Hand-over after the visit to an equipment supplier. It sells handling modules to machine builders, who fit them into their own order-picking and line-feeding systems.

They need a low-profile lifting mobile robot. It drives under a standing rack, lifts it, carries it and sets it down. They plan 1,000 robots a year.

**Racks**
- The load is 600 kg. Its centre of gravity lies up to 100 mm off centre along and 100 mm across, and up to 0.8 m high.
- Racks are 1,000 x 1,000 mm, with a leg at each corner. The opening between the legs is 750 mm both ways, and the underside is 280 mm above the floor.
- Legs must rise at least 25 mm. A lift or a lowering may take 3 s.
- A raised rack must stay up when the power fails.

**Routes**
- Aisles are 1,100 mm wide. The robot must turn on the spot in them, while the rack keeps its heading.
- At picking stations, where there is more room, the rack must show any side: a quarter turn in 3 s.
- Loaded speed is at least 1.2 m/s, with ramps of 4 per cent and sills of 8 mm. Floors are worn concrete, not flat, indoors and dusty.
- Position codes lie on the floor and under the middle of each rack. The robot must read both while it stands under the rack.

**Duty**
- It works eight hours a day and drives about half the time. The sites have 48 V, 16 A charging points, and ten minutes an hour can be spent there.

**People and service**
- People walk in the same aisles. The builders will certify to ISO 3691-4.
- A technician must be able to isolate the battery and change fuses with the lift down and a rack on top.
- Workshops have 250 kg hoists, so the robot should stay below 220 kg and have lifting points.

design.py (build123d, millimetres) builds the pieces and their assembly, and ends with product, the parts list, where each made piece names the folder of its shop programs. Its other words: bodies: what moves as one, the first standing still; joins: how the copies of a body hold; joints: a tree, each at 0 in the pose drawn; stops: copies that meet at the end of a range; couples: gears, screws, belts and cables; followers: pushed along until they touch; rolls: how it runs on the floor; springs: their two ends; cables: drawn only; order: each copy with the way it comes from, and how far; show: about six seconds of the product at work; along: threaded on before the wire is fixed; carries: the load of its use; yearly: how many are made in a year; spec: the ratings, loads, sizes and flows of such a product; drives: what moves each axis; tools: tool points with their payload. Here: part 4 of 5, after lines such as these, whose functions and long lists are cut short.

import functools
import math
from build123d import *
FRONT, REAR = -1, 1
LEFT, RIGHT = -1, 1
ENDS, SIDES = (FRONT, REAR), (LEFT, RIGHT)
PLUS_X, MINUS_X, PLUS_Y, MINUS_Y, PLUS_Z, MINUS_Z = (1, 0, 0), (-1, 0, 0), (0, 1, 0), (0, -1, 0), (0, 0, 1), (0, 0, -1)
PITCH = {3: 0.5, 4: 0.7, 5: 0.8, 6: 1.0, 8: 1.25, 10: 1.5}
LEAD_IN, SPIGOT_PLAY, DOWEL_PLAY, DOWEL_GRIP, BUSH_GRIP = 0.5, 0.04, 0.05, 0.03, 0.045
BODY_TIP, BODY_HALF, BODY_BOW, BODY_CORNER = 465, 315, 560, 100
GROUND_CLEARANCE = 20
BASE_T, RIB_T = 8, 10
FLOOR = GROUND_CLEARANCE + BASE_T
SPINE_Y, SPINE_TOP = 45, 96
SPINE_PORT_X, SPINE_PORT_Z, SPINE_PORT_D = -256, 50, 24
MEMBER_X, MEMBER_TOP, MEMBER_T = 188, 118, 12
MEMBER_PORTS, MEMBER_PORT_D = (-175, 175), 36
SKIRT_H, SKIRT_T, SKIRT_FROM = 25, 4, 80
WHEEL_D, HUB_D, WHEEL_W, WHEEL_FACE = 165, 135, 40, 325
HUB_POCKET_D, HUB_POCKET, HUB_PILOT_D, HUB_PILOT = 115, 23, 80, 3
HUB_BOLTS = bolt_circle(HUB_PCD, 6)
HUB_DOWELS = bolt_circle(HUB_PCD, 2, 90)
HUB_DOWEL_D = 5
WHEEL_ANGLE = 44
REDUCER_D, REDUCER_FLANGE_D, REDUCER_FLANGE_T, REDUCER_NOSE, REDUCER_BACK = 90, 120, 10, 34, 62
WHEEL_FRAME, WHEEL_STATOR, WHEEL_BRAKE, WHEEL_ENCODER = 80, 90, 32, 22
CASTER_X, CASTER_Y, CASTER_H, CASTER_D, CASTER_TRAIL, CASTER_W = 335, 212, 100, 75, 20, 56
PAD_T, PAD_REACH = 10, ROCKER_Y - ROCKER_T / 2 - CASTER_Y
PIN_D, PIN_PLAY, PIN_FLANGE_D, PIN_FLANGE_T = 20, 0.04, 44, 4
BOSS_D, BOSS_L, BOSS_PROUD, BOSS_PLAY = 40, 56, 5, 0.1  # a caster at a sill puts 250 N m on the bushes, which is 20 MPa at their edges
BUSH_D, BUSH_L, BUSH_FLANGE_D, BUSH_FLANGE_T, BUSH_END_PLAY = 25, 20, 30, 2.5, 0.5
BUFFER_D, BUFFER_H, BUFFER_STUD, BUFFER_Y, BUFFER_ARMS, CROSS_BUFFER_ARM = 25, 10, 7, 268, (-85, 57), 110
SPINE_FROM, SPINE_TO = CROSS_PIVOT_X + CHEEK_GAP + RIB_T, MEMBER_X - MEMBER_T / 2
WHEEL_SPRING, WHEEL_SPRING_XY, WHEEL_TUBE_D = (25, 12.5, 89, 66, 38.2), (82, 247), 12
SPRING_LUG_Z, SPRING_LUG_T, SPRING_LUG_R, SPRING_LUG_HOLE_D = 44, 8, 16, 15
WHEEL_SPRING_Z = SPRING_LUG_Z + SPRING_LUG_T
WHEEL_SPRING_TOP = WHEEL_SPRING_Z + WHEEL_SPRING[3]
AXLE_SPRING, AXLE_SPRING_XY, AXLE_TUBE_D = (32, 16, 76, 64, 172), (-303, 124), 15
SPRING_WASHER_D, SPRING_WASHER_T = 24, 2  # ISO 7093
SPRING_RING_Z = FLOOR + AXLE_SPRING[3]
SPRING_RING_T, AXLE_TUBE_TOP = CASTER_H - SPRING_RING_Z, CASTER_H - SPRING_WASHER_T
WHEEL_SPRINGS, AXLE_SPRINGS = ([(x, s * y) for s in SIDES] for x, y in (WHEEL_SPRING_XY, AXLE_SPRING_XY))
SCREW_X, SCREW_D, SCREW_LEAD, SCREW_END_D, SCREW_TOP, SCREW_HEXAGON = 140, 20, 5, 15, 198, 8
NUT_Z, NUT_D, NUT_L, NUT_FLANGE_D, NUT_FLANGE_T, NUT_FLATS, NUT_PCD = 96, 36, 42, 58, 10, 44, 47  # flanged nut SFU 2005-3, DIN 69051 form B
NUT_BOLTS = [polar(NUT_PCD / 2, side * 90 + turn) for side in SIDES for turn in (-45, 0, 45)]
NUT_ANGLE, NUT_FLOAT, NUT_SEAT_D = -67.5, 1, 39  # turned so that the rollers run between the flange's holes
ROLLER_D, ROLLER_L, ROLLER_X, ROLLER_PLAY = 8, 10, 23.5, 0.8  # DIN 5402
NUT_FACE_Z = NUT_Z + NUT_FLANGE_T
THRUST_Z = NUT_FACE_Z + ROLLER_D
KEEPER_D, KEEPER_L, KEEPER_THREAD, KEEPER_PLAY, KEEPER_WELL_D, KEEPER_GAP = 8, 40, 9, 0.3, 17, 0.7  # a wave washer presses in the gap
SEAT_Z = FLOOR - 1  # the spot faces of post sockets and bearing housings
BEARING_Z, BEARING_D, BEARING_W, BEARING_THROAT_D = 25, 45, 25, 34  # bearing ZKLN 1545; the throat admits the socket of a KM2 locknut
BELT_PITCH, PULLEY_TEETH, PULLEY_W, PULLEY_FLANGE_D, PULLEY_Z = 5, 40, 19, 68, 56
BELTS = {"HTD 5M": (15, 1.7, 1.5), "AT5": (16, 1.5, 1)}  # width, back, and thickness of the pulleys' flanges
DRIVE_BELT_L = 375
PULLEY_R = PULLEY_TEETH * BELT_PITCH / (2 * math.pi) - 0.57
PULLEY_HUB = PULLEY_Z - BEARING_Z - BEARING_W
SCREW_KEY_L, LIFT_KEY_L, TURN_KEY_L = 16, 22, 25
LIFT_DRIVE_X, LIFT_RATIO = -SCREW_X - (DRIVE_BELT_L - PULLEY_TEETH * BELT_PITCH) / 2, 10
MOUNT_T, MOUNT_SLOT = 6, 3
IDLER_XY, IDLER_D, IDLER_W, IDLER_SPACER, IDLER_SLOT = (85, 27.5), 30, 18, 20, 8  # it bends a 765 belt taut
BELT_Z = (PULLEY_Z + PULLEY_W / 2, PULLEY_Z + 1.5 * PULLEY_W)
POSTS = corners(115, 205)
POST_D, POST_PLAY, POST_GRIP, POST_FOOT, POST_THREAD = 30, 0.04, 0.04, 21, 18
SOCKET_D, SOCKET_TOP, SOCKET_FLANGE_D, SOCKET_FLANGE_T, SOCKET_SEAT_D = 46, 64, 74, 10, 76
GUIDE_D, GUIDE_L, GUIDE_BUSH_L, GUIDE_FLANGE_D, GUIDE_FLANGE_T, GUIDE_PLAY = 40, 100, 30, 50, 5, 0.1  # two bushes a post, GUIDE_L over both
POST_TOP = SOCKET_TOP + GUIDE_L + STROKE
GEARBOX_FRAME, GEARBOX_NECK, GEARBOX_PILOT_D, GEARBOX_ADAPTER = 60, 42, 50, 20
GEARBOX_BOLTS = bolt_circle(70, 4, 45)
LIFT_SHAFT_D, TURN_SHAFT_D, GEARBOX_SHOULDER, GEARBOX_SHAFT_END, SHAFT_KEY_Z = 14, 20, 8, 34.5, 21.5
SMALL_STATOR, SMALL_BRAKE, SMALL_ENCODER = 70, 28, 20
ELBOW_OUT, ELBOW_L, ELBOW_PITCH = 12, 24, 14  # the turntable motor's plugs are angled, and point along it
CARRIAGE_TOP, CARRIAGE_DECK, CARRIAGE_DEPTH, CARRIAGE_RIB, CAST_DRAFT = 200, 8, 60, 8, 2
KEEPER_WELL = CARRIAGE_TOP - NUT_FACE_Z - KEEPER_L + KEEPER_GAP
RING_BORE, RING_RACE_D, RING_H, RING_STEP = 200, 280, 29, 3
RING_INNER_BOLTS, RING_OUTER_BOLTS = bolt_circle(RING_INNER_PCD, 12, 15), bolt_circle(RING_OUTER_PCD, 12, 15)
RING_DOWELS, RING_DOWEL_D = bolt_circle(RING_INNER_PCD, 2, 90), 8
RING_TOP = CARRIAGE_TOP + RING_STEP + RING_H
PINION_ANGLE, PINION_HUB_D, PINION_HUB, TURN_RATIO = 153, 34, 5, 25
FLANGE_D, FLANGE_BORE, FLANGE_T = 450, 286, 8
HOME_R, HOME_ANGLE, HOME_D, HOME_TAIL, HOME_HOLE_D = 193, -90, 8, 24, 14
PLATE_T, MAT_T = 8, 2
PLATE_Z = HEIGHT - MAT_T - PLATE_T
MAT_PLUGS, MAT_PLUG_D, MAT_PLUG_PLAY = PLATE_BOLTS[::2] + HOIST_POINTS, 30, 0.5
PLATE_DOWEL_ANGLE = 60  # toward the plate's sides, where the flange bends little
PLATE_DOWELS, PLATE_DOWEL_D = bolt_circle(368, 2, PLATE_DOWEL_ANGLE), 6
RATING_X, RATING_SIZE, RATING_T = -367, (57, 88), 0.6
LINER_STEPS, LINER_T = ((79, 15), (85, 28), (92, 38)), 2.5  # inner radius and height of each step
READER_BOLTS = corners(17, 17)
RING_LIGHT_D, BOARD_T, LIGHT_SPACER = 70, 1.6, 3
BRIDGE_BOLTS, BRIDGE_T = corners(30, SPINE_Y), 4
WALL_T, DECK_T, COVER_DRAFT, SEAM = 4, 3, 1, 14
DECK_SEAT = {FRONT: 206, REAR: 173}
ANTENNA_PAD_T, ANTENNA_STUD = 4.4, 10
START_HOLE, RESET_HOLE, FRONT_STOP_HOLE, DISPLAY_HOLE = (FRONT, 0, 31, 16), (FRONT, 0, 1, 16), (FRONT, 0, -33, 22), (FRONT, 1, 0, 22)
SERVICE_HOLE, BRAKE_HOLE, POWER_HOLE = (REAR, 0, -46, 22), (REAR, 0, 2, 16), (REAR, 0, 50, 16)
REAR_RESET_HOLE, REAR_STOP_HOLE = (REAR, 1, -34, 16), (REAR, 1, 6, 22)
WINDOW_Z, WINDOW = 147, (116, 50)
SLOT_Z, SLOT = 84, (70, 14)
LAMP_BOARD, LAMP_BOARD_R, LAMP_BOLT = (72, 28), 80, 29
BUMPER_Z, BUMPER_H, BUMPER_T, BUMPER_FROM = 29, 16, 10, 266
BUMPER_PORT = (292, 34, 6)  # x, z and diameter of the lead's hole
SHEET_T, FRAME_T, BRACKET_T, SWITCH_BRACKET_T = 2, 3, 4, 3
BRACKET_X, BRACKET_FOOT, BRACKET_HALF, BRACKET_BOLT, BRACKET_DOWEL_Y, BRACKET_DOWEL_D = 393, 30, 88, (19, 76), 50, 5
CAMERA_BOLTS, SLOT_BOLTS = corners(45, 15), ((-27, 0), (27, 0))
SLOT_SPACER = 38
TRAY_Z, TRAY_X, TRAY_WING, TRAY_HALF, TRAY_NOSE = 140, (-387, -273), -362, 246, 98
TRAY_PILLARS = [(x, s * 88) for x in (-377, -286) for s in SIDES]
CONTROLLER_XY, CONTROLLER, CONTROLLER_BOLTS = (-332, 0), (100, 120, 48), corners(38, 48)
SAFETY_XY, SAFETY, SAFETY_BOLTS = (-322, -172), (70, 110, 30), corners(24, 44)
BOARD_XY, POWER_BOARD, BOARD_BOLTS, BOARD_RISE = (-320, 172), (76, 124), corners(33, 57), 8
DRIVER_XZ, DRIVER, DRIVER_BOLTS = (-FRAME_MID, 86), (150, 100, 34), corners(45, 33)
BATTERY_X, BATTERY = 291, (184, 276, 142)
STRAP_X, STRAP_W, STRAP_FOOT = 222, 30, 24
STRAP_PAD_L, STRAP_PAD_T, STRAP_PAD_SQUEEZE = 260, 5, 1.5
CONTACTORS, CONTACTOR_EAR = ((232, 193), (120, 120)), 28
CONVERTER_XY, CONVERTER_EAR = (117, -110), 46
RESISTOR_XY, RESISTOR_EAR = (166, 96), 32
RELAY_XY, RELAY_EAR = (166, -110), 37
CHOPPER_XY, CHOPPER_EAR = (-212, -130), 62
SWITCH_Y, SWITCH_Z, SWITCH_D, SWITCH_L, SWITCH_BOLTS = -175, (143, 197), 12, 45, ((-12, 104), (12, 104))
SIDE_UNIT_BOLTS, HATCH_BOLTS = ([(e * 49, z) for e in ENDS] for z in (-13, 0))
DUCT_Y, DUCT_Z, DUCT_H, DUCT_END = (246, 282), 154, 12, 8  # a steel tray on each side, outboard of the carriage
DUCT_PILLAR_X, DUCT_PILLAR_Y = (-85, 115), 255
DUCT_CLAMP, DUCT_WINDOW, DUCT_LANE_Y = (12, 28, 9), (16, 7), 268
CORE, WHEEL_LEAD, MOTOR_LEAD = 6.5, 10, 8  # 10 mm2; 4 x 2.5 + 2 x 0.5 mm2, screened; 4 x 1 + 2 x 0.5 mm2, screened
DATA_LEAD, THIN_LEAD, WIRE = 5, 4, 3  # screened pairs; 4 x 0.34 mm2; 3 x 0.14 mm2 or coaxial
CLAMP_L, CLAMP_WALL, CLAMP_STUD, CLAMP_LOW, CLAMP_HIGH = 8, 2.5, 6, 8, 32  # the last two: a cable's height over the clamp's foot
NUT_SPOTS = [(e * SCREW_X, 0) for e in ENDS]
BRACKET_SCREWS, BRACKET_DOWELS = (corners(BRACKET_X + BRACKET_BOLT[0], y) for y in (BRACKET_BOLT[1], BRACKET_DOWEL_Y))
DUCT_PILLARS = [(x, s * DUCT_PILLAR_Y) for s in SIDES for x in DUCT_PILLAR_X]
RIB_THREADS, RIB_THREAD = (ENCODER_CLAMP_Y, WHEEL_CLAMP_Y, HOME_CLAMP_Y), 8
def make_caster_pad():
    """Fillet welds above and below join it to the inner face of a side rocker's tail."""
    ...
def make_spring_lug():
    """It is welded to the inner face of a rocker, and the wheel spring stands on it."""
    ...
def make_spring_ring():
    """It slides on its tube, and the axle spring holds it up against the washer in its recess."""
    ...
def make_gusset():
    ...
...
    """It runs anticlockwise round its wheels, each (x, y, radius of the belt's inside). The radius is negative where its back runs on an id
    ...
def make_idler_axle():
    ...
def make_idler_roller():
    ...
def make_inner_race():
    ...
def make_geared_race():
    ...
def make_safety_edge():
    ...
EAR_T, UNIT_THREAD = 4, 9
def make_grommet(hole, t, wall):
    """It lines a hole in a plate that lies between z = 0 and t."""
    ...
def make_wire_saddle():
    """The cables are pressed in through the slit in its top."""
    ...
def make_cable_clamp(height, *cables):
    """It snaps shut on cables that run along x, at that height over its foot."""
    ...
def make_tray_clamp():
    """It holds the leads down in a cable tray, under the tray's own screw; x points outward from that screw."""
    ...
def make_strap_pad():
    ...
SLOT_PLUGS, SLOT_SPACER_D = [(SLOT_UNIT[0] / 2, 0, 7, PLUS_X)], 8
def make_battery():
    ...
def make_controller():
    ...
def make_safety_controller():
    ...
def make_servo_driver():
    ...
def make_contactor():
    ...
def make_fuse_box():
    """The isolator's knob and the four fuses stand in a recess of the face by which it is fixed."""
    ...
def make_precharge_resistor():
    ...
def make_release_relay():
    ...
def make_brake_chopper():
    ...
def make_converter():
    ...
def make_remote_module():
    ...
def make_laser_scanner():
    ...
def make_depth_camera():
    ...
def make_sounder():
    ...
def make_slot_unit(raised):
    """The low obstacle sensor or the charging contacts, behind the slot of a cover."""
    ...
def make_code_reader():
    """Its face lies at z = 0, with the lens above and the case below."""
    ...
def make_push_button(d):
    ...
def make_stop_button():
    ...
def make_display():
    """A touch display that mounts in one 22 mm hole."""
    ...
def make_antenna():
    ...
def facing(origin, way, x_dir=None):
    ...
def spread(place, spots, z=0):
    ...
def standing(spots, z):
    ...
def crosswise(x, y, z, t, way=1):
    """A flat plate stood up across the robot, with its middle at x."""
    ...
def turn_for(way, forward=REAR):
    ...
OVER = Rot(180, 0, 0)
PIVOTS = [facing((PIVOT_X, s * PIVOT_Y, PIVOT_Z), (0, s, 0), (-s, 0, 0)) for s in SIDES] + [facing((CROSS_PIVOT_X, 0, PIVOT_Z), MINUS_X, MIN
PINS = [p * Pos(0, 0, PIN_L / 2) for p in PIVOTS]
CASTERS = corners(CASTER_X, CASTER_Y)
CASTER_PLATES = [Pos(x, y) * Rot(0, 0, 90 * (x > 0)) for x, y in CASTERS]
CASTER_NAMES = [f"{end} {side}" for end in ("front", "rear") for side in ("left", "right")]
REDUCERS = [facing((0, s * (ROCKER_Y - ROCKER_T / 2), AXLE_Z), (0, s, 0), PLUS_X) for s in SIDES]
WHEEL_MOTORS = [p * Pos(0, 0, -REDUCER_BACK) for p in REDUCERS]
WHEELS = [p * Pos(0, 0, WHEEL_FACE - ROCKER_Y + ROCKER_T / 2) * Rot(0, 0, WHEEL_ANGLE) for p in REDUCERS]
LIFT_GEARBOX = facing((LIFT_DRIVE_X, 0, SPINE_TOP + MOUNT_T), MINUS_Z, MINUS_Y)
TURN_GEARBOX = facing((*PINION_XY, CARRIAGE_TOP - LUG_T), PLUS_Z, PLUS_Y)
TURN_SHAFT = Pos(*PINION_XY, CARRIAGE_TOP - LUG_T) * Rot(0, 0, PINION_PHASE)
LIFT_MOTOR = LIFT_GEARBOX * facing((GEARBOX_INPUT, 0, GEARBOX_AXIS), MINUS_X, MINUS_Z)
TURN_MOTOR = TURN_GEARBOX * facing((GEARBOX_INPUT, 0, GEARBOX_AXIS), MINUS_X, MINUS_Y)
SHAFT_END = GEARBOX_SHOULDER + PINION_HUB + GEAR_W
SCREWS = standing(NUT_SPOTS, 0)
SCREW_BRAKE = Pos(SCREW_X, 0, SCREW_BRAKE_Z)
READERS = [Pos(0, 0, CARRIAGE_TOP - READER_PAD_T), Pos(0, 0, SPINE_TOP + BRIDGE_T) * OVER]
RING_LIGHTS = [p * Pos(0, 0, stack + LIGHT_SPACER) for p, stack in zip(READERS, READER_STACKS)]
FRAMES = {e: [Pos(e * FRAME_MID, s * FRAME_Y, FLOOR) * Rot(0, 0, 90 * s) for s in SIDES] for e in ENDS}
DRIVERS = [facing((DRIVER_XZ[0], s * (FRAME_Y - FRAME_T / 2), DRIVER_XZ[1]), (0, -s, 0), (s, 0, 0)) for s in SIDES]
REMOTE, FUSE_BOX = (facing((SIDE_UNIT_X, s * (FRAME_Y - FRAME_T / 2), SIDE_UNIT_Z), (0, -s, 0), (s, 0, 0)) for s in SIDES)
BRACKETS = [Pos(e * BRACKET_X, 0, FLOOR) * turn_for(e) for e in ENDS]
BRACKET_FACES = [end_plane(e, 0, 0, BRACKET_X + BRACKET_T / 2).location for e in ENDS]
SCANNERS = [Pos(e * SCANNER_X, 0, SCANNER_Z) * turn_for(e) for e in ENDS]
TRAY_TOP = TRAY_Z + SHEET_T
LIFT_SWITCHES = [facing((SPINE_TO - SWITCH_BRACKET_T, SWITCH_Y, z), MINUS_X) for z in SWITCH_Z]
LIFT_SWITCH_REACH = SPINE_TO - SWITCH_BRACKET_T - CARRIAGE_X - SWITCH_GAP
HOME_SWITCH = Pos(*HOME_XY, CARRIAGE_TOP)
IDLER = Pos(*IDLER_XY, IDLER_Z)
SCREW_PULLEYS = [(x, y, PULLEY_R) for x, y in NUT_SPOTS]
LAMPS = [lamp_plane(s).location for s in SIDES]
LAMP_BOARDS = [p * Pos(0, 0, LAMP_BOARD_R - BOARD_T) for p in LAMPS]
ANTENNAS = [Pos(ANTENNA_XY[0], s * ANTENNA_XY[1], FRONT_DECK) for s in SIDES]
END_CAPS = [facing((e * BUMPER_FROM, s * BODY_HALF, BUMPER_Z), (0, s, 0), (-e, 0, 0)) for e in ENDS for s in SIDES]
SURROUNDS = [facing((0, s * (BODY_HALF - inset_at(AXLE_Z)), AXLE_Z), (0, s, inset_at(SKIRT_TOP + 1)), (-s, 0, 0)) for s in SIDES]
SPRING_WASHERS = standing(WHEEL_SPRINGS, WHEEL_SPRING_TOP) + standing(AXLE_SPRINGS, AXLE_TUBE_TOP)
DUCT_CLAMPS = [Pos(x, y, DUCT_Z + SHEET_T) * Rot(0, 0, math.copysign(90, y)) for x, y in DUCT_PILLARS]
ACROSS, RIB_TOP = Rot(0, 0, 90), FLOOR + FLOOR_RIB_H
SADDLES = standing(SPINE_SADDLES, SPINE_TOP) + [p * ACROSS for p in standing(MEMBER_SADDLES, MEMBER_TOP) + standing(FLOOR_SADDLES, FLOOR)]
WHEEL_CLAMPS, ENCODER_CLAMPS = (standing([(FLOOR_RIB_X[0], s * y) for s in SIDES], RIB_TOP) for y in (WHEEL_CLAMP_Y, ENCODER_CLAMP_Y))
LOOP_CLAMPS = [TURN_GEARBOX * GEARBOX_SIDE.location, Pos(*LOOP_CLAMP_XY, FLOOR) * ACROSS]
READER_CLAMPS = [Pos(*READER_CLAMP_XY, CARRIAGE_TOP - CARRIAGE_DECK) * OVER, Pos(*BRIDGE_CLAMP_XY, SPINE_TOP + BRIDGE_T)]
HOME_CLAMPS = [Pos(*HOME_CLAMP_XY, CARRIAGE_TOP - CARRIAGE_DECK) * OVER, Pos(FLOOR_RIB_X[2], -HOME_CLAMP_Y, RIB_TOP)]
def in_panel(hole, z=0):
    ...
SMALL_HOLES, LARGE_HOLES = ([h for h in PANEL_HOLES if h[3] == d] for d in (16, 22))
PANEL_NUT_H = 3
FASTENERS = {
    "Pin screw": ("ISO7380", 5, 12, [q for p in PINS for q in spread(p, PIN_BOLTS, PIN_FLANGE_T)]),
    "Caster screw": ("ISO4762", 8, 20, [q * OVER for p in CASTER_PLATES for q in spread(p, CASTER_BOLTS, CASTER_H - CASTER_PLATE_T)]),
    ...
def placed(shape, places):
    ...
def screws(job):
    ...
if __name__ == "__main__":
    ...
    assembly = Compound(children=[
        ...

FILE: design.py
        *placed(make_caster_pad(), [Pos(x, y, CASTER_H) * Rot(0, 0, 180 * (y < 0)) for x, y in CASTERS[2:]]),  # Caster pad
        *placed(make_spring_lug(), [Pos(x, y, SPRING_LUG_Z) * Rot(0, 0, 180 * (y < 0)) for x, y in WHEEL_SPRINGS]),  # Spring lug
        *placed(make_die_spring(*WHEEL_SPRING), standing(WHEEL_SPRINGS, WHEEL_SPRING_Z)),  # Wheel spring
        *placed(make_die_spring(*AXLE_SPRING), standing(AXLE_SPRINGS, FLOOR)),  # Axle spring
        *placed(make_sleeve(8.4, (WHEEL_TUBE_D, 0, WHEEL_SPRING_TOP - FLOOR)), standing(WHEEL_SPRINGS, FLOOR)),  # Wheel spring tube
        *placed(make_sleeve(8.4, (AXLE_TUBE_D, 0, AXLE_TUBE_TOP - FLOOR)), standing(AXLE_SPRINGS, FLOOR)),  # Axle spring tube
        *placed(make_spring_ring(), standing(AXLE_SPRINGS, SPRING_RING_Z)),  # Spring ring
        *placed(make_sleeve(8.4, (SPRING_WASHER_D, 0, SPRING_WASHER_T)), SPRING_WASHERS),  # Large washer
        *placed(make_gusset(), [crosswise(CASTER_X, s * (CASTER_Y + PAD_REACH), CASTER_H + PAD_T, RIB_T, -s) for s in SIDES]),  # Gusset
        *placed(make_sleeve(PIN_D + 0.02, (BUSH_D + BUSH_GRIP, -BUSH_L, 0), (BUSH_FLANGE_D, 0, BUSH_FLANGE_T)), [p * way * Pos(0, 0, BOSS_L / 2) for p in PIVOTS for way in (Location(), OVER)]),  # Pivot bush
        *placed(make_pivot_pin(), PINS),  # Pivot pin
        *placed(make_caster_plate(), CASTER_PLATES),  # Caster plate
        *placed(make_caster_fork(), standing(CASTERS, 0)),  # Caster fork
        *placed(make_caster_wheels(), [facing((x + CASTER_TRAIL, y, CASTER_D / 2), PLUS_Y) for x, y in CASTERS]),  # Caster wheels
        *placed(make_wheel_reducer(), REDUCERS),  # Wheel reducer
        *placed(make_wheel_output(), [p * Rot(0, 0, WHEEL_ANGLE) for p in REDUCERS]),  # Wheel output
        *placed(make_stator(WHEEL_FRAME, WHEEL_STATOR), WHEEL_MOTORS),  # Wheel stator
        *placed(make_rotor(WHEEL_FRAME, WHEEL_STATOR, REDUCER_BACK + CARRIER_END + 21, WHEEL_BRAKE + 7), WHEEL_MOTORS),  # Wheel rotor
        *placed(make_brake(WHEEL_FRAME, WHEEL_BRAKE, RELEASE_PLUGS), [p * Pos(0, 0, -WHEEL_STATOR) for p in WHEEL_MOTORS]),  # Wheel brake
        *placed(make_encoder(WHEEL_FRAME, WHEEL_ENCODER), [p * Pos(0, 0, -WHEEL_STATOR - WHEEL_BRAKE) for p in WHEEL_MOTORS]),  # Wheel encoder
        *placed(make_dowel(HUB_DOWEL_D, 16), [q for p in WHEELS for q in spread(p, HUB_DOWELS, HUB_POCKET + HUB_PILOT - WHEEL_W - 8)]),  # Wheel dowel
        *placed(make_wheel_hub(), WHEELS),  # Wheel hub
        *placed(make_tyre(), WHEELS),  # Tyre
        *placed(make_post_socket(), standing(POSTS, SEAT_Z)),  # Post socket
        *placed(make_guide_post(), standing(POSTS, POST_FOOT)),  # Guide post
        *placed(make_stop_washer(), standing(POSTS, POST_TOP)),  # Stop washer
        *placed(make_bearing_housing(), standing(NUT_SPOTS, SEAT_Z)),  # Bearing housing
        *placed(make_bearing_outer(), standing(NUT_SPOTS, BEARING_Z)),  # Bearing outer ring
        *placed(make_bearing_inner(), standing(NUT_SPOTS, BEARING_Z)),  # Bearing inner ring
        *placed(make_locknut(), standing(NUT_SPOTS, BEARING_Z - 5)),  # Locknut
        *placed(make_ball_screw(), SCREWS),  # Ball screw
        *placed(make_ball_nut(), [p * Rot(0, 0, NUT_ANGLE) for p in standing(NUT_SPOTS, NUT_Z)]),  # Ball nut
        *placed(make_roller_cage(), standing(NUT_SPOTS, NUT_FACE_Z)),  # Roller cage
        *placed(make_sleeve(0, (ROLLER_D, -ROLLER_L / 2, ROLLER_L / 2)), [facing((x + e * ROLLER_X, 0, NUT_FACE_Z + ROLLER_D / 2), PLUS_X) for x, _ in NUT_SPOTS for e in ENDS]),  # Nut roller
        *placed(make_thrust_plate(), standing(NUT_SPOTS, THRUST_Z)),  # Thrust plate
        *placed(make_shoulder_screw(), standing(KEEPERS, NUT_FACE_Z)),  # Shoulder screw
        *placed(make_sleeve(8.4, (16, 0, 0.5)), standing(KEEPERS, CARRIAGE_TOP - KEEPER_WELL)),  # Wave washer
        *placed(make_key(*SCREW_KEY), [p * key_seat(SCREW_END_D, z) for z in BELT_Z for p in SCREWS]),  # Screw key
        LIFT_GEARBOX * key_seat(LIFT_SHAFT_D, SHAFT_KEY_Z) * make_key(*LIFT_KEY),  # Shaft key-1
        TURN_SHAFT * key_seat(TURN_SHAFT_D, SHAFT_KEY_Z) * make_key(*TURN_KEY),  # Pinion key-1
        *placed(make_pulley("HTD 5M", SCREW_END_D, PULLEY_HUB), standing(NUT_SPOTS, PULLEY_Z)),  # Screw pulley
        SCREWS[0] * Pos(0, 0, PULLEY_Z + PULLEY_W) * make_pulley("AT5", SCREW_END_D, 0),  # Input pulley-1
        SCREW_BRAKE * make_screw_brake_disc(),  # Screw brake disc-1
        SCREW_BRAKE * make_screw_brake(),  # Screw brake-1
        LIFT_GEARBOX * Pos(0, 0, GEARBOX_SHOULDER + PULLEY_W) * OVER * make_pulley("AT5", LIFT_SHAFT_D, SHAFT_END - GEARBOX_SHOULDER - PULLEY_W),  # Drive pulley-1
        Pos(0, 0, BELT_Z[0]) * make_belt("HTD 5M", *SCREW_PULLEYS, (*IDLER_XY, -IDLER_D / 2 - BELTS["HTD 5M"][1])),  # Screw belt-1
        Pos(0, 0, BELT_Z[1]) * make_belt("AT5", (LIFT_DRIVE_X, 0, PULLEY_R), SCREW_PULLEYS[0]),  # Drive belt-1
        Pos(IDLER_XY[0], 0, SPINE_TOP) * make_idler_plate(),  # Idler plate-1
        Pos(*IDLER_XY, SPINE_TOP) * make_sleeve(6.4, (14, -IDLER_SPACER, 0)),  # Idler spacer-1
        IDLER * make_idler_axle(),  # Idler axle-1
        IDLER * make_idler_roller(),  # Idler roller-1
        Pos(LIFT_DRIVE_X, 0, SPINE_TOP + MOUNT_T) * OVER * make_gearbox_plate(),  # Gearbox plate-1
        LIFT_GEARBOX * make_angle_gearbox(LIFT_SHAFT_D),  # Lift gearbox-1
        LIFT_GEARBOX * make_gearbox_shaft(*LIFT_KEY),  # Lift shaft-1
        LIFT_MOTOR * make_stator(GEARBOX_FRAME, SMALL_STATOR),  # Lift stator-1
        LIFT_MOTOR * make_rotor(GEARBOX_FRAME, SMALL_STATOR, GEARBOX_INPUT - LIFT_SHAFT_D / 2 - 2, SMALL_BRAKE + 7),  # Lift rotor-1
        LIFT_MOTOR * Pos(0, 0, -SMALL_STATOR) * make_brake(GEARBOX_FRAME, SMALL_BRAKE),  # Lift brake-1
        LIFT_MOTOR * Pos(0, 0, -SMALL_STATOR - SMALL_BRAKE) * make_encoder(GEARBOX_FRAME, SMALL_ENCODER),  # Lift encoder-1
        *placed(make_shaft_washer(), [p * Pos(0, 0, SHAFT_END) for p in (LIFT_GEARBOX, TURN_SHAFT)]),  # Shaft washer
        crosswise(SPINE_TO - SWITCH_BRACKET_T / 2, SWITCH_Y, 0, SWITCH_BRACKET_T) * make_switch_bracket(),  # Switch bracket-1
        *placed(make_sleeve(0, (SWITCH_D, LIFT_SWITCH_REACH - SWITCH_L, LIFT_SWITCH_REACH)), LIFT_SWITCHES),  # Lift switch
        *placed(make_nut(SWITCH_D, 17, 4), [p * Pos(0, 0, z) for p in LIFT_SWITCHES for z in (0, -SWITCH_BRACKET_T - 4)]),  # Switch nut
        Pos(0, 0, CARRIAGE_TOP) * make_carriage(),  # Carriage-1
        *placed(make_sleeve(POST_D + GUIDE_PLAY, (GUIDE_FLANGE_D, 0, GUIDE_FLANGE_T), (GUIDE_D + BUSH_GRIP, 0, GUIDE_BUSH_L)), standing(POSTS, SOCKET_TOP)),  # Guide bush
        *placed(make_sleeve(POST_D + GUIDE_PLAY, (GUIDE_D + BUSH_GRIP, -GUIDE_BUSH_L, 0)), standing(POSTS, SOCKET_TOP + GUIDE_L)),  # Upper guide bush
        TURN_GEARBOX * make_angle_gearbox(TURN_SHAFT_D),  # Turn gearbox-1
        TURN_SHAFT * make_gearbox_shaft(*TURN_KEY),  # Turn shaft-1
        TURN_MOTOR * make_stator(GEARBOX_FRAME, SMALL_STATOR, 0),  # Turn stator-1
        TURN_MOTOR * make_rotor(GEARBOX_FRAME, SMALL_STATOR, GEARBOX_INPUT - TURN_SHAFT_D / 2 - 2, SMALL_BRAKE + 7),  # Turn rotor-1
        TURN_MOTOR * Pos(0, 0, -SMALL_STATOR) * make_brake(GEARBOX_FRAME, SMALL_BRAKE),  # Turn brake-1
        TURN_MOTOR * Pos(0, 0, -SMALL_STATOR - SMALL_BRAKE) * make_encoder(GEARBOX_FRAME, SMALL_ENCODER, ELBOW_PITCH),  # Turn encoder-1
        TURN_SHAFT * Pos(0, 0, GEARBOX_SHOULDER + PINION_HUB) * make_pinion(),  # Pinion-1
        HOME_SWITCH * make_sleeve(0, (HOME_D, -HOME_TAIL, RING_TOP - CARRIAGE_TOP - 1.5)),  # Home switch-1
        HOME_SWITCH * Pos(0, 0, -CARRIAGE_DECK - 3) * make_nut(HOME_D, 13, 3),  # Home switch nut-1
        Pos(*RING_DOWELS[0], CARRIAGE_TOP - DOWEL_DEPTH) * make_dowel(RING_DOWEL_D, 2 * DOWEL_DEPTH),  # Race dowel-1
        Pos(*RING_DOWELS[1], CARRIAGE_TOP - DOWEL_DEPTH) * make_diamond_pin(RING_DOWEL_D, 2 * DOWEL_DEPTH),  # Race diamond pin-1
        Pos(0, 0, CARRIAGE_TOP) * make_inner_race(),  # Inner race-1
        Pos(0, 0, CARRIAGE_TOP) * make_geared_race(),  # Geared race-1
        Pos(0, 0, CARRIAGE_TOP) * make_gear_guard(),  # Gear guard-1
        Pos(0, 0, RING_TOP) * make_turntable_flange(),  # Turntable flange-1
        Pos(*PLATE_DOWELS[0], RING_TOP) * make_dowel(PLATE_DOWEL_D, FLANGE_T + PLATE_T),  # Plate dowel-1
        Pos(*PLATE_DOWELS[1], RING_TOP) * Rot(0, 0, PLATE_DOWEL_ANGLE) * ACROSS * make_diamond_pin(PLATE_DOWEL_D, FLANGE_T + PLATE_T),  # Plate diamond pin-1
        Pos(0, 0, PLATE_Z) * make_top_plate(),  # Top plate-1
        Pos(0, 0, PLATE_Z + PLATE_T) * make_mat(),  # Mat-1
        *placed(make_mat_plug(), standing(MAT_PLUGS, PLATE_Z + PLATE_T)),  # Mat plug
        Pos(RATING_X, 0, PLATE_Z + PLATE_T) * make_rating_plate(),  # Rating plate-1
        *placed(make_drive_rivet(), standing(PLATE_RIVETS, PLATE_Z + PLATE_T + RATING_T)),  # Drive rivet
        Pos(0, 0, PLATE_Z) * make_centre_ring(),  # Centre ring-1
        Pos(0, 0, CARRIAGE_TOP) * make_bore_liner(),  # Bore liner-1
        Pos(0, 0, CARRIAGE_TOP + LINER_STEPS[0][1]) * make_upper_pane(),  # Upper pane-1

        Pos(0, 0, SPINE_TOP + BRIDGE_T) * OVER * make_reader_bridge(),  # Reader bridge-1
        Pos(0, 0, FLOOR) * make_floor_pane(),  # Floor pane-1
        *placed(make_code_reader(), READERS),  # Code reader
        *placed(make_sleeve(3.2, (6, -LIGHT_SPACER, 0)), [q for p in RING_LIGHTS for q in spread(p, READER_BOLTS)]),  # Light spacer
        *placed(make_ring_light(), RING_LIGHTS),  # Ring light
        FRAMES[FRONT][0] * make_left_driver_frame(),  # Left driver frame-1
        FRAMES[FRONT][1] * make_right_driver_frame(),  # Right driver frame-1
        FRAMES[REAR][0] * make_rear_cover_frame(),  # Rear cover frame-1
        FRAMES[REAR][1] * make_fuse_box_frame(),  # Fuse box frame-1
        *placed(make_sleeve(4, (CLINCH_HOLE[4], -0.9, 0), (7.9, 0, 2)), [p * OVER for e in ENDS for p in standing(deck_screws(e), DECK_SEAT[e] - FRAME_T)]),  # Clinch nut
        *placed(make_servo_driver(), DRIVERS),  # Servo driver
        *placed(make_sensor_bracket(), BRACKETS),  # Sensor bracket
        *placed(make_dowel(BRACKET_DOWEL_D, BASE_T + BRACKET_T), standing(BRACKET_DOWELS, GROUND_CLEARANCE)),  # Bracket dowel
        *placed(make_laser_scanner(), SCANNERS),  # Laser scanner
        BRACKET_FACES[0] * Pos(0, WINDOW_Z) * make_depth_camera(),  # Depth camera-1
        BRACKET_FACES[1] * Pos(0, WINDOW_Z) * make_sounder(),  # Sounder-1
        *placed(make_sleeve(4.3, (SLOT_SPACER_D, 0, SLOT_SPACER)), [q for p in BRACKET_FACES for q in spread(p * Pos(0, SLOT_Z), SLOT_BOLTS)]),  # Slot spacer
        BRACKET_FACES[0] * Pos(0, SLOT_Z, SLOT_SPACER) * make_slot_unit(False),  # Low sensor-1
        BRACKET_FACES[1] * Pos(0, SLOT_Z, SLOT_SPACER) * make_slot_unit(True),  # Charging contacts-1
        *placed(make_pillar(6, 10, PILLAR_H), standing(TRAY_PILLARS, FLOOR)),  # Tray pillar
        Pos(0, 0, TRAY_Z) * make_electronics_tray(),  # Electronics tray-1
        Pos(*CONTROLLER_XY, TRAY_TOP) * make_controller(),  # Controller-1
        Pos(*SAFETY_XY, TRAY_TOP) * make_safety_controller(),  # Safety controller-1
        *placed(make_sleeve(3, (CLINCH_HOLE[3], 0, BOARD_RISE)), standing(BOARD_SCREWS, TRAY_Z)),  # Board standoff
        Pos(*BOARD_XY, TRAY_Z + BOARD_RISE) * make_power_board(),  # Power board-1
        *placed(make_contactor(), standing(CONTACTORS, FLOOR)),  # Contactor
        FUSE_BOX * make_fuse_box(),  # Fuse box-1
        Pos(*RESISTOR_XY, FLOOR) * make_precharge_resistor(),  # Precharge resistor-1
        Pos(*RELAY_XY, FLOOR) * make_release_relay(),  # Release relay-1
        Pos(*CHOPPER_XY, FLOOR) * make_brake_chopper(),  # Brake chopper-1
        Pos(*CONVERTER_XY, FLOOR) * make_converter(),  # Converter-1
        REMOTE * make_remote_module(),  # Rear module-1
        Pos(BATTERY_X, 0, FLOOR) * Rot(0, 0, 90) * make_battery_tray(),  # Battery tray-1
        Pos(BATTERY_X, 0, FLOOR + SHEET_T) * make_battery(),  # Battery-1
        Pos(STRAP_X, 0, FLOOR) * Rot(0, 0, 90) * make_battery_strap(),  # Battery strap-1
        Pos(STRAP_X, 0, BATTERY_TOP + STRAP_PAD_T - STRAP_PAD_SQUEEZE) * make_strap_pad(),  # Strap pad-1
        *placed(make_wire_saddle(), SADDLES),  # Wire saddle
        *placed(make_cable_clamp(CLAMP_LOW, WHEEL_LEAD), WHEEL_CLAMPS),  # Motor lead clamp
        *placed(make_cable_clamp(CLAMP_LOW, DATA_LEAD), ENCODER_CLAMPS),  # Encoder lead clamp
        *placed(make_cable_clamp(ELBOW_OUT, MOTOR_LEAD, DATA_LEAD), LOOP_CLAMPS),  # Twin lead clamp
        *placed(make_cable_clamp(CLAMP_HIGH, THIN_LEAD), READER_CLAMPS + HOME_CLAMPS),  # Signal lead clamp
        *placed(make_pillar(5, 8, DUCT_PILLAR_H), standing(DUCT_PILLARS, FLOOR)),  # Cable tray pillar
        *placed(make_cable_tray(), [Pos(sum(DUCT_PILLAR_X) / 2, s * DUCT_PILLAR_Y, DUCT_Z) * Rot(0, 0, 90 * s) for s in SIDES]),  # Cable tray
        *placed(make_tray_clamp(), DUCT_CLAMPS),  # Tray clamp
        *placed(make_grommet(SPINE_PORT_D, RIB_T, 2), [facing((SPINE_PORT_X, s * (SPINE_Y - RIB_T / 2), SPINE_PORT_Z), (0, s, 0)) for s in SIDES]),  # Spine grommet
        *placed(make_grommet(MEMBER_PORT_D, MEMBER_T, 2.5), [crosswise(MEMBER_X, y, (FLOOR + MEMBER_TOP) / 2, MEMBER_T) for y in MEMBER_PORTS]),  # Frame grommet
        *placed(make_sleeve(4.2, (BUMPER_PORT[2], 0, SKIRT_T), (9, -1, 0)), [facing((e * BUMPER_PORT[0], SKIRT_T - BODY_HALF, BUMPER_PORT[1]), MINUS_Y) for e in ENDS]),  # Skirt grommet
        *placed(make_safety_edge(), [Pos(0, 0, BUMPER_Z) * turn_for(e) for e in ENDS]),  # Safety edge
        *placed(make_bumper_end_cap(), END_CAPS),  # Bumper end cap
        Location() * make_front_wall(),  # Front wall-1
        Location() * make_rear_wall(),  # Rear wall-1
        HATCH_PLANE.location * make_hatch_lid(),  # Hatch lid-1
        Location() * make_front_deck(),  # Front deck-1
        Location() * make_rear_deck(),  # Rear deck-1
        *placed(make_left_hand_surround(), SURROUNDS),  # Left-hand surround
        *placed(make_right_hand_surround(), SURROUNDS),  # Right-hand surround
        *placed(make_lamp_lens(), LAMPS),  # Lamp lens
        *placed(make_lamp_board(), LAMP_BOARDS),  # Lamp board
        *placed(make_tapping_screw(), [q for p in LAMP_BOARDS for q in spread(p * OVER, [(s * LAMP_BOLT, 0) for s in SIDES])]),  # Lamp screw
        in_panel(START_HOLE) * make_push_button(16),  # Start button-1
        *placed(make_push_button(16), [in_panel(h) for h in (RESET_HOLE, REAR_RESET_HOLE)]),  # Reset button
        *placed(make_push_button(16), [in_panel(h) for h in (BRAKE_HOLE, POWER_HOLE)]),  # Service button
        in_panel(SERVICE_HOLE) * make_push_button(22),  # Service port-1
        *placed(make_stop_button(), [in_panel(h) for h in (FRONT_STOP_HOLE, REAR_STOP_HOLE)]),  # Stop button
        in_panel(DISPLAY_HOLE) * make_display(),  # Display-1
        *placed(make_nut(16, 19, PANEL_NUT_H), [in_panel(h, -DECK_T - PANEL_NUT_H) for h in SMALL_HOLES]),  # Small panel nut
        *placed(make_nut(22, 26, PANEL_NUT_H), [in_panel(h, -DECK_T - PANEL_NUT_H) for h in LARGE_HOLES]),  # Large panel nut
        *placed(make_antenna(), ANTENNAS),  # Antenna
        *placed(make_nut(6, 10, 3.2), [p * Pos(0, 0, -ANTENNA_PAD_T - 3.2) for p in ANTENNAS]),  # Antenna nut
        *screws("Pin screw"),  # Pin screw
        *screws("Caster screw"),  # Caster screw
        *screws("Reducer screw"),  # Reducer screw
        *screws("Wheel screw"),  # Wheel screw
        *screws("Socket screw"),  # Socket screw
        *screws("Stop screw"),  # Stop screw
        *screws("Housing screw"),  # Housing screw
        *screws("Wheel spring screw"),  # Wheel spring screw
        *screws("Axle spring screw"),  # Axle spring screw
        *screws("Thrust plate screw"),  # Thrust plate screw
        *screws("Screw brake screw"),  # Screw brake screw
        *screws("Idler screw"),  # Idler screw
        *screws("Idler plate screw"),  # Idler plate screw
        *screws("Lift gearbox screw"),  # Lift gearbox screw
        *screws("Turn gearbox screw"),  # Turn gearbox screw
        *screws("Shaft screw"),  # Shaft screw
        *screws("Mount screw"),  # Mount screw
        *screws("Race screw"),  # Race screw
        *screws("Guard screw"),  # Guard screw
        *screws("Flange screw"),  # Flange screw
        *screws("Plate screw"),  # Plate screw
        *screws("Centre ring screw"),  # Centre ring screw
        *screws("Liner screw"),  # Liner screw
        *screws("Upper pane screw"),  # Upper pane screw
        *screws("Upper reader screw"),  # Upper reader screw
        *screws("Lower reader screw"),  # Lower reader screw
        *screws("Pane screw"),  # Pane screw
        *screws("Bridge screw"),  # Bridge screw
        *screws("Switch bracket screw"),  # Switch bracket screw
        *screws("Frame screw"),  # Frame screw
        *screws("Driver screw"),  # Driver screw
        *screws("Side unit screw"),  # Side unit screw
        *screws("Hatch screw"),  # Hatch screw
        *screws("Cable tray screw"),  # Cable tray screw
        *screws("Bracket screw"),  # Bracket screw
        *screws("Sensor screw"),  # Sensor screw
        *screws("Slot unit screw"),  # Slot unit screw
        *screws("Scanner screw"),  # Scanner screw
        *screws("Tray screw"),  # Tray screw
        *screws("Controller screw"),  # Controller screw
        *screws("Board screw"),  # Board screw
        *screws("Power unit screw"),  # Power unit screw
        *screws("Battery tray screw"),  # Battery tray screw
        *screws("Strap screw"),  # Strap screw
        *screws("Cover screw"),  # Cover screw
        *screws("End cap screw"),  # End cap screw
    ])


# ---------------------------------------------------------------- the product

def n(name, *numbers):
    return [f"{name}-{k}" for k in numbers]


def run(name, first, last):
    return n(name, *range(first, last + 1))


def every(job):
    return run(job, 1, len(FASTENERS[job][3]))


def group_of(name, k, size):
    """The k-th set of that size, counted from 1."""
    return run(name, (k - 1) * size + 1, k * size)


def made(name, material, finish):
    return name, {"folder": name.lower().replace(" ", "_").replace("-", "_"), "material": material, "finish": finish}


def bought(name, what, finish, grams, material="steel", **more):
    return name, {"bought": what, "finish": finish, "material": material, "grams": grams, **more}


def thread(d, start, stop, spots=((0, 0),), male=False, pitch=None):
    return [{"male": male, "d": d, "pitch": pitch or PITCH[d], "from": [x, y, start], "to": [x, y, stop]} for x, y in spots]


def put(copies, way=None, travel=None, **more):
    step = {"put": [copies] if isinstance(copies, str) else copies, **more}
    return {**step, "from": list(way), "travel": travel} if way else step


def aside(name, steps, way=None, travel=None, **more):
    """Steps that build a group aside, and the step that fits it."""
    return [{"group": name, "steps": steps}, put("@" + name, way, travel, **more)]


def axis_of(place, way=1):
    return [round(way * v, 4) for v in Plane(place).z_dir]


S355, S235, COVER = "structural steel S355", "mild steel S235", "PC-ABS"
BLACK, SILVER, ZINC, CASE = "black paint", "#c9cbcd paint", "zinc steel", "#2b2d30 plastic"
WHEEL_DRIVE = "wheel gearmotor: servo 48 V 750 W 3000 rpm with brake and its release input, encoder and sealed planetary reducer 12:1"
LIFT_DRIVE = "lift gearmotor: servo 48 V 400 W 3000 rpm with brake, encoder and right-angle planetary gearbox 10:1"
TURN_DRIVE = "turntable gearmotor: servo 48 V 400 W 3000 rpm with brake, encoder and right-angle planetary gearbox 25:1, 20 mm shaft in bearings for 3 kN"
CASTER = "twin-wheel swivel caster 75 mm, polyurethane, 400 kg, plate 100 x 85"
BALL_SCREW = "ball screw 20 x 5 with flanged nut SFU 2005-3, ends machined, flange hardened and tapped M6"
BEARING = "double-direction axial angular contact ball bearing ZKLN 1545-2RS, 15 x 45 x 25"
SPRING_BRAKE = "spring-applied disc brake 24 V 10 W, 6 N m, with speed sensor, bore 15 keyed"
IDLER_UNIT = "smooth belt idler 30 x 18 on two sealed ball bearings, bore 6"
SLEWING_RING = "sealed four-point slewing ring bearing 200 x 360, 142 hardened teeth of module 2.5"
GEARBOX_SIDE_THREAD = {"male": False, "d": 4, "pitch": PITCH[4], "from": list(GEARBOX_SIDE.origin), "to": list(GEARBOX_SIDE.offset(-RIB_THREAD).origin)}
SCREW_FINISHES = {**dict.fromkeys(("Wheel screw", "Cover screw", "End cap screw", "Upper pane screw"), "blackened steel"),
                  **dict.fromkeys(("Liner screw", "Upper reader screw", "Hatch screw"), "stainless steel")}
BUTTON_THREAD = {d: thread(d, 0, -14, male=True, pitch=1) for d in (16, 22)}

PIECES = dict([
    *(made(name, S355, BLACK) for name in ("Base plate", "Spine", "Cross member", "Floor rib", "Side cheek", "Front cheek", "Outer cheek",
                                           "Cover stop", "Rocker arm", "Cross beam", "Pivot boss", "Caster pad", "Gusset", "Top plate")),
    made("Skirt", S235, BLACK),
    made("Pivot pin", "alloy steel 42CrMo4", "blackened steel"),
    made("Wheel hub", "aluminium 6061-T6", "#34373a paint"),
    made("Tyre", "TPU", "#d9601f rubber"),  # polyurethane of 94 Shore A, moulded onto the primed hub
    made("Guide post", "hardened shaft steel", "steel"),
    *(made(name, "steel C45", "blackened steel") for name in ("Stop washer", "Shaft washer", "Bearing housing", "Post socket")),
    *(made(name, S235, ZINC) for name in ("Gearbox plate", "Idler plate", "Switch bracket", "Reader bridge", "Sensor bracket")),
    made("Turntable flange", S355, "blackened steel"),
    made("Carriage", "aluminium A356", BLACK),
    made("Pinion", "case-hardening steel 16MnCr5", "steel"),
    *(made(name, "rubber NBR", "#1f2124 rubber") for name in ("Mat", "Mat plug")),
    made("Rating plate", "aluminium 5052-H32", "#55585c anodised aluminium"),
    made("Centre ring", "aluminium 5052-H32", "aluminium"),
    *(made(name, S235, BLACK) for name in ("Left driver frame", "Right driver frame", "Rear cover frame")),
    *(made(name, "steel DC01", BLACK) for name in ("Battery tray", "Battery strap")),
    made("Electronics tray", "aluminium 5052-H32", "aluminium"),
    *(made(name, COVER, SILVER) for name in ("Front wall", "Rear wall")),
    *(made(name, COVER, "#17181b plastic") for name in ("Front deck", "Rear deck", "Left-hand surround", "Right-hand surround", "Bore liner", "Gear guard")),
    made("Lamp lens", "PC", "#eef7b4 plastic"),
    made("Bumper end cap", "rubber EPDM", "black rubber"),
    made("Power board", "FR4", "green"),
    made("Lamp board", "FR4", "white"),
    made("Ring light", "FR4", "red"),
    *(made(name, "acrylic", "clear") for name in ("Floor pane", "Upper pane")),
    *(made(name, S355, BLACK) for name in ("Front caster pad", "Heel gusset", "Spring lug")),
    made("Spring ring", "steel C45", "blackened steel"),
    made("Thrust plate", "tool steel O1", "steel"),
    made("Roller cage", S235, ZINC),
    made("Fuse box frame", S235, BLACK),
    made("Cable tray", "steel DC01", BLACK),
    made("Hatch lid", COVER, SILVER),
    *(bought(name, f"die spring ISO 10243 {colour}, compression, {d} x {free}, free length {free}, {rate} N/mm", f"{colour} paint", grams, "spring steel")
      for name, colour, (d, _, free, _, rate), grams in (("Wheel spring", "blue", WHEEL_SPRING, 85), ("Axle spring", "red", AXLE_SPRING, 165))),
    bought("Wheel spring tube", f"spacer tube 8.4 x {WHEEL_TUBE_D} x {WHEEL_SPRING_TOP - FLOOR}", ZINC, 41),
    bought("Axle spring tube", f"spacer tube 8.4 x {AXLE_TUBE_D} x {AXLE_TUBE_TOP - FLOOR}", ZINC, 67),
    bought("Large washer", "washer ISO 7093 M8, 300 HV", ZINC, 6),
    bought("Nut roller", f"hardened cylindrical roller DIN 5402 {ROLLER_D} x {ROLLER_L}", "steel", 4),
    bought("Shoulder screw", f"socket shoulder screw {KEEPER_D} x {KEEPER_L}, M6 x {KEEPER_THREAD}", "blackened steel", 23, threads=thread(6, 0, -KEEPER_THREAD, male=True)),
    bought("Buffer", "polyurethane buffer 25 x 10, 90 Shore A, with M6 stud", "black rubber", 14, "rubber", threads=thread(6, 0, -BUFFER_STUD, male=True)),
    bought("Pivot bush", "flanged self-lubricating graphite bronze bush 20 x 25 x 22.5", "bronze", 36, "bronze"),
    bought("Guide bush", "flanged self-lubricating graphite bronze bush 30 x 40 x 30", "bronze", 155, "bronze"),
    bought("Upper guide bush", "self-lubricating graphite bronze bush 30 x 40 x 30", "bronze", 128, "bronze"),
    bought("Caster plate", CASTER, ZINC, 620),
    bought("Caster fork", CASTER, ZINC, 450),
    bought("Caster wheels", CASTER, "#d9601f plastic", 480, "polyurethane"),
    bought("Wheel reducer", WHEEL_DRIVE, "blackened steel", 2600),
    bought("Wheel output", WHEEL_DRIVE, "steel", 1700, threads=thread(6, OUTPUT_FACE, OUTPUT_FACE - 12, HUB_BOLTS)),
    bought("Wheel stator", WHEEL_DRIVE, BLACK, 1800, "aluminium"),
    bought("Wheel rotor", WHEEL_DRIVE, "steel", 850),
    bought("Wheel brake", WHEEL_DRIVE, "aluminium", 600),
    bought("Wheel encoder", WHEEL_DRIVE, CASE, 120, "plastic"),
    *(part for axis, what, gears in (("Lift", LIFT_DRIVE, 1200), ("Turn", TURN_DRIVE, 1400)) for part in (
        bought(f"{axis} gearbox", what, "aluminium", gears, "aluminium", threads=thread(5, 0, -12, GEARBOX_BOLTS) + [GEARBOX_SIDE_THREAD]),
        bought(f"{axis} shaft", what, "steel", 380, threads=thread(5, GEARBOX_SHAFT_END, GEARBOX_SHAFT_END - 11)),
        bought(f"{axis} stator", what, BLACK, 850, "aluminium"),
        bought(f"{axis} rotor", what, "steel", 380),
        bought(f"{axis} brake", what, "aluminium", 350),
        bought(f"{axis} encoder", what, CASE, 80, "plastic"))),
    bought("Ball screw", BALL_SCREW, "steel", 340, threads=thread(SCREW_END_D, BEARING_Z + 1, BEARING_Z - 5.5, male=True, pitch=1)),
    bought("Ball nut", BALL_SCREW, "steel", 300, threads=thread(6, NUT_FLANGE_T, 0, NUT_BOLTS)),
    bought("Bearing outer ring", BEARING, "steel", 125),
    bought("Bearing inner ring", BEARING, "steel", 85),
    bought("Screw brake", SPRING_BRAKE, "blackened steel", 520),
    bought("Screw brake disc", SPRING_BRAKE, "steel", 90),
    bought("Locknut", "locknut KM2 M15x1, self-locking", "steel", 10, threads=thread(SCREW_END_D, 0, 5, pitch=1)),
    bought("Drive rivet", "grooved pin with round head ISO 8746 2 x 5", "stainless steel", 0.2),
    *(bought(f"{name} diamond pin", f"hardened diamond locating pin {d} x {length}, shank m6, head {d - DOWEL_PLAY}", "steel", grams)
      for name, d, length, grams in (("Race", RING_DOWEL_D, 2 * DOWEL_DEPTH, 6), ("Plate", PLATE_DOWEL_D, FLANGE_T + PLATE_T, 3))),
    bought("Screw key", f"parallel key DIN 6885 A 5x5x{SCREW_KEY_L}", "steel", 3),
    bought("Shaft key", f"parallel key DIN 6885 A 5x5x{LIFT_KEY_L}", "steel", 4),
    bought("Pinion key", f"parallel key DIN 6885 B 6x6x{TURN_KEY_L}", "steel", 7),
    bought("Idler axle", IDLER_UNIT, "steel", 22),
    bought("Idler roller", IDLER_UNIT, "aluminium", 26, "aluminium"),
    bought("Idler spacer", f"spacer tube 6.4 x 14 x {IDLER_SPACER}", ZINC, 19),
    bought("Screw pulley", "timing pulley HTD 5M 40 teeth with hub, bore 15 keyed", "aluminium", 160, "aluminium"),
    bought("Input pulley", "timing pulley AT5 40 teeth for a 16 belt, bore 15 keyed", "aluminium", 155, "aluminium"),
    bought("Drive pulley", "timing pulley AT5 40 teeth for a 16 belt, with hub, bore 14 keyed", "aluminium", 160, "aluminium"),
    bought("Screw belt", "timing belt HTD 765-5M-15", "black rubber", 45, "rubber"),
    bought("Drive belt", f"timing belt 16 AT5/{DRIVE_BELT_L}, polyurethane on steel cords, high-power grade for 740 N", "black rubber", 22, "rubber"),
    bought("Inner race", SLEWING_RING, "steel", 6600),
    bought("Geared race", SLEWING_RING, "steel", 7600, threads=thread(8, RING_STEP + RING_H, RING_STEP + RING_H - 20, RING_OUTER_BOLTS)),
    bought("Lift switch", "inductive proximity sensor M12 24 V, 8 mm on any metal", "nickel", 25, "brass", threads=thread(SWITCH_D, LIFT_SWITCH_REACH, LIFT_SWITCH_REACH - SWITCH_L, male=True, pitch=1)),
    bought("Switch nut", "sensor nut M12x1", "nickel", 4, "brass", threads=thread(SWITCH_D, 0, 4, pitch=1)),
    bought("Home switch", "inductive proximity sensor M8 24 V, 3 mm on steel", "nickel", 14, "brass", threads=thread(HOME_D, 28, -HOME_TAIL, male=True, pitch=1)),
    bought("Home switch nut", "sensor nut M8x1", "nickel", 2, "brass", threads=thread(HOME_D, 0, 3, pitch=1)),
    bought("Code reader", "code reading camera 24 V 3 W", CASE, 130, "aluminium", threads=thread(3, 0, -UNIT_THREAD, READER_BOLTS)),
    bought("Light spacer", "nylon spacer 3.2 x 6 x 3", "white plastic", 0.1, "PA6"),
    bought("Servo driver", "dual servo driver 48 V, 20 A rated and 60 A peak a channel, with safe torque off, safe brake and encoder outputs and CAN", "aluminium", 650, "aluminium", threads=thread(4, 0, UNIT_THREAD, DRIVER_BOLTS)),
    bought("Laser scanner", "laser scanner 24 V 4 W with switched fields and two field outputs", "#101114 plastic", 170, "plastic"),
    bought("Depth camera", "time-of-flight depth camera 24 V 6 W", CASE, 350, "aluminium", threads=thread(4, 0, UNIT_THREAD, CAMERA_BOLTS)),
    bought("Sounder", "voice alarm speaker 24 V 5 W", CASE, 120, "plastic", threads=thread(4, 0, UNIT_THREAD, CAMERA_BOLTS)),
    bought("Low sensor", "line laser obstacle sensor 24 V 1 W", "#101114 plastic", 35, "plastic", threads=thread(4, 0, UNIT_THREAD, SLOT_BOLTS)),
    bought("Charging contacts", "two-pole charging contact block 60 V 30 A", CASE, 60, "plastic", threads=thread(4, 0, UNIT_THREAD, SLOT_BOLTS)),
    bought("Slot spacer", f"spacer tube 4.3 x 8 x {SLOT_SPACER}", "aluminium", 4, "aluminium"),
    bought("Tray pillar", f"hexagon spacer M6 x {PILLAR_H}, male and female", ZINC, 76, threads=thread(6, 0, -7, male=True) + thread(6, PILLAR_H, PILLAR_H - 12)),
    bought("Controller", "navigation and motion controller with radio and inertial sensor 24 V 25 W", "aluminium", 900, "aluminium", threads=thread(4, 0, UNIT_THREAD, CONTROLLER_BOLTS)),
    bought("Safety controller", "two-channel safety controller 24 V 4 W with speed monitor and delayed outputs", "#e6b800 plastic", 300, "plastic", threads=thread(4, 0, UNIT_THREAD, SAFETY_BOLTS)),
    bought("Contactor", "DC contactor 100 A with 24 V coil and mirror contact", CASE, 190, "plastic"),
    bought("Fuse box", "battery isolator and fuse box 58 V with fuses of 60, 25, 5 and 3 A and a charge diode", CASE, 260, "plastic", threads=thread(4, 0, UNIT_THREAD, SIDE_UNIT_BOLTS + HATCH_BOLTS)),
    bought("Precharge resistor", "aluminium-housed wirewound resistor 47 ohm 50 W with terminals for 10 mm2", "aluminium", 35, "aluminium"),
    bought("Release relay", "brake release relay 48 V with two 24 V 1 A outputs", CASE, 70, "plastic"),
    bought("Brake chopper", "brake chopper 56 V with 1 ohm resistor and thermal cut-out, 3 kW peak and 4 kJ a stop", "aluminium", 380, "aluminium"),
    bought("Converter", "DC-DC converter 48 V to 24 V 6 A with electronic fuse, reset by switching its supply off and on", "aluminium", 300, "aluminium"),
    bought("Rear module", "input and output module with Ethernet switch 24 V 3 W", CASE, 160, "plastic", threads=thread(4, 0, UNIT_THREAD, SIDE_UNIT_BOLTS)),
    bought("Battery", "LiFePO4 battery pack 48 V 24 Ah with protection board, thermistors and charge switch", "#23252a paint", 12500),
    bought("Strap pad", f"self-adhesive EPDM foam strip {STRAP_W} x {STRAP_PAD_T}", "black foam", 6, "foam"),
    bought("Wire saddle", "nylon wire saddle 16 x 27 with M5 stud", "white plastic", 3, "PA6", threads=thread(5, 0, -8, male=True)),
    *(bought(f"{name} lead clamp", f"nylon snap clamp for {size} mm cable, with M4 stud", "white plastic", 2, "PA6", threads=thread(4, 0, -CLAMP_STUD, male=True))
      for name, size in (("Motor", WHEEL_LEAD), ("Encoder", DATA_LEAD), ("Twin", f"{MOTOR_LEAD} and {DATA_LEAD}"), ("Signal", THIN_LEAD))),
    bought("Tray clamp", f"nylon cable clamp {DUCT_WINDOW[0]} x {DUCT_WINDOW[1]} for an M5 screw", "white plastic", 2, "PA6"),
    bought("Cable tray pillar", f"hexagon spacer M5 x {DUCT_PILLAR_H}, male and female", ZINC, 55, threads=thread(5, 0, -7, male=True) + thread(5, DUCT_PILLAR_H, DUCT_PILLAR_H - 12)),
    bought("Spine grommet", f"rubber grommet for a {SPINE_PORT_D} hole in {RIB_T} mm", "black rubber", 3, "rubber"),
    bought("Frame grommet", f"rubber grommet for a {MEMBER_PORT_D} hole in {MEMBER_T} mm", "black rubber", 5, "rubber"),
    bought("Skirt grommet", "flanged rubber sleeve grommet for a 6 hole", "black rubber", 0.2, "rubber"),
    bought("Safety edge", "self-adhesive rubber safety edge 16 x 10, two channels", "black rubber", 130, "rubber"),
    bought("Start button", "lit push button 16 mm, green", "#19d06a plastic", 14, threads=BUTTON_THREAD[16]),
    bought("Reset button", "push button 16 mm, black", CASE, 14, threads=BUTTON_THREAD[16]),
    bought("Service button", "push button 16 mm, stainless", "stainless steel", 14, threads=BUTTON_THREAD[16]),
    bought("Service port", "capped Ethernet panel socket 22 mm", CASE, 18, "plastic", threads=BUTTON_THREAD[22]),
    bought("Stop button", "emergency stop button 22 mm, two normally closed contacts", "#c4202c plastic", 35, "plastic", threads=BUTTON_THREAD[22]),
    bought("Display", "touch display 3.5 inch 24 V 3 W for a 22 mm hole", "#101114 plastic", 110, "plastic", threads=BUTTON_THREAD[22]),
    bought("Small panel nut", "panel nut M16x1", "nickel", 3, "brass", threads=thread(16, 0, PANEL_NUT_H, pitch=1)),
    bought("Large panel nut", "panel nut M22x1", "nickel", 5, "brass", threads=thread(22, 0, PANEL_NUT_H, pitch=1)),
    bought("Antenna", "Wi-Fi stub antenna with M6 stud", "#17181b plastic", 9, "plastic", threads=thread(6, 0, -ANTENNA_STUD, male=True)),
    *((name, {"bought": what}) for name, what in (
        ("Antenna nut", "ISO4035 M6"), ("Wave washer", "DIN137 M8"), ("Clinch nut", "CLINCH M4"), ("Board standoff", f"STANDOFF M3x{BOARD_RISE}"), ("Lamp screw", "TAPPING 2.9x9.5"),
        ("Wheel dowel", "ISO2338 5x16"), ("Race dowel", "ISO2338 8x20"), ("Plate dowel", "ISO2338 6x16"), ("Bracket dowel", "ISO2338 5x12"))),
    *((job, {"bought": f"{standard} M{d}x{length}", **({"finish": SCREW_FINISHES[job]} if job in SCREW_FINISHES else {})})
      for job, (standard, d, length, _) in FASTENERS.items()),
])

WHEEL_SIDES = ((1, "left", LEFT), (2, "right", RIGHT))
COVER_FRAMES = ["Left driver frame-1", "Right driver frame-1", "Rear cover frame-1", "Fuse box frame-1"]
CASTER_PADS = n("Front caster pad", 1, 2) + n("Caster pad", 1, 2)
GUIDE_BUSHES = run("Guide bush", 1, 4) + run("Upper guide bush", 1, 4)


def motor_case(axis, k=1):
    return [f"{axis} {part}-{k}" for part in ("stator", "brake", "encoder")]


def caster_mount(k):
    return [CASTER_PADS[k - 1], f"Caster plate-{k}", *group_of("Caster screw", k, 4)]

BODIES = {
    "chassis": ["Base plate-1"],
    **{f"{side} rocker": [f"Rocker arm-{k}", f"Pivot boss-{k}", f"Gusset-{k}", f"Spring lug-{k}", *caster_mount(k + 2), *group_of("Pivot bush", k, 2), f"Wheel reducer-{k}", *motor_case("Wheel", k),
                          *group_of("Reducer screw", k, 8)] for k, side, _ in WHEEL_SIDES},
    "cross rocker": ["Cross beam-1", "Pivot boss-3", *n("Heel gusset", 1, 2), *caster_mount(1), *caster_mount(2), *group_of("Pivot bush", 3, 2)],
    **{f"{side} spring ring": [f"Spring ring-{k}"] for k, side, _ in WHEEL_SIDES},
    **{f"{side} wheel": [f"Wheel output-{k}", f"Wheel hub-{k}", f"Tyre-{k}", *group_of("Wheel dowel", k, 2), *group_of("Wheel screw", k, 6)] for k, side, _ in WHEEL_SIDES},
    **{f"{side} rotor": [f"Wheel rotor-{k}"] for k, side, _ in WHEEL_SIDES},
    **{f"{name} fork": [f"Caster fork-{k}"] for k, name in enumerate(CASTER_NAMES, 1)},
    **{f"{name} caster": [f"Caster wheels-{k}"] for k, name in enumerate(CASTER_NAMES, 1)},
    "carriage": ["Carriage-1", *GUIDE_BUSHES, *n("Ball nut", 1, 2), *n("Roller cage", 1, 2), *run("Nut roller", 1, 4), *n("Thrust plate", 1, 2), *every("Thrust plate screw"),
                 *run("Shoulder screw", 1, 4), *run("Wave washer", 1, 4), "Turn gearbox-1", *motor_case("Turn"), *every("Turn gearbox screw"), "Twin lead clamp-1", *n("Signal lead clamp", 1, 3),
                 "Home switch-1", "Home switch nut-1", "Race dowel-1", "Race diamond pin-1", "Inner race-1", *every("Race screw"), "Gear guard-1", *every("Guard screw"),
                 "Bore liner-1", "Upper pane-1", *every("Upper pane screw"), *every("Liner screw"), "Code reader-1", "Ring light-1", *run("Light spacer", 1, 4), *every("Upper reader screw")],
    "front screw": ["Ball screw-1", "Bearing inner ring-1", "Locknut-1", "Screw pulley-1", "Input pulley-1", *n("Screw key", 1, 3)],
    "rear screw": ["Ball screw-2", "Bearing inner ring-2", "Locknut-2", "Screw pulley-2", "Screw brake disc-1", *n("Screw key", 2, 4)],
    "idler": ["Idler roller-1"],
    "lift shaft": ["Lift shaft-1", "Drive pulley-1", "Shaft key-1", "Shaft washer-1", "Shaft screw-1"],
    "lift rotor": ["Lift rotor-1"],
    "turntable": ["Geared race-1", "Turntable flange-1", *every("Flange screw"), "Plate dowel-1", "Plate diamond pin-1", "Top plate-1", *every("Plate screw"), "Mat-1", "Rating plate-1",
                  *run("Mat plug", 1, len(MAT_PLUGS)), *run("Drive rivet", 1, 4), "Centre ring-1", *every("Centre ring screw")],
    "pinion": ["Turn shaft-1", "Pinion-1", "Pinion key-1", "Shaft washer-2", "Shaft screw-2"],
    "turn rotor": ["Turn rotor-1"],
}
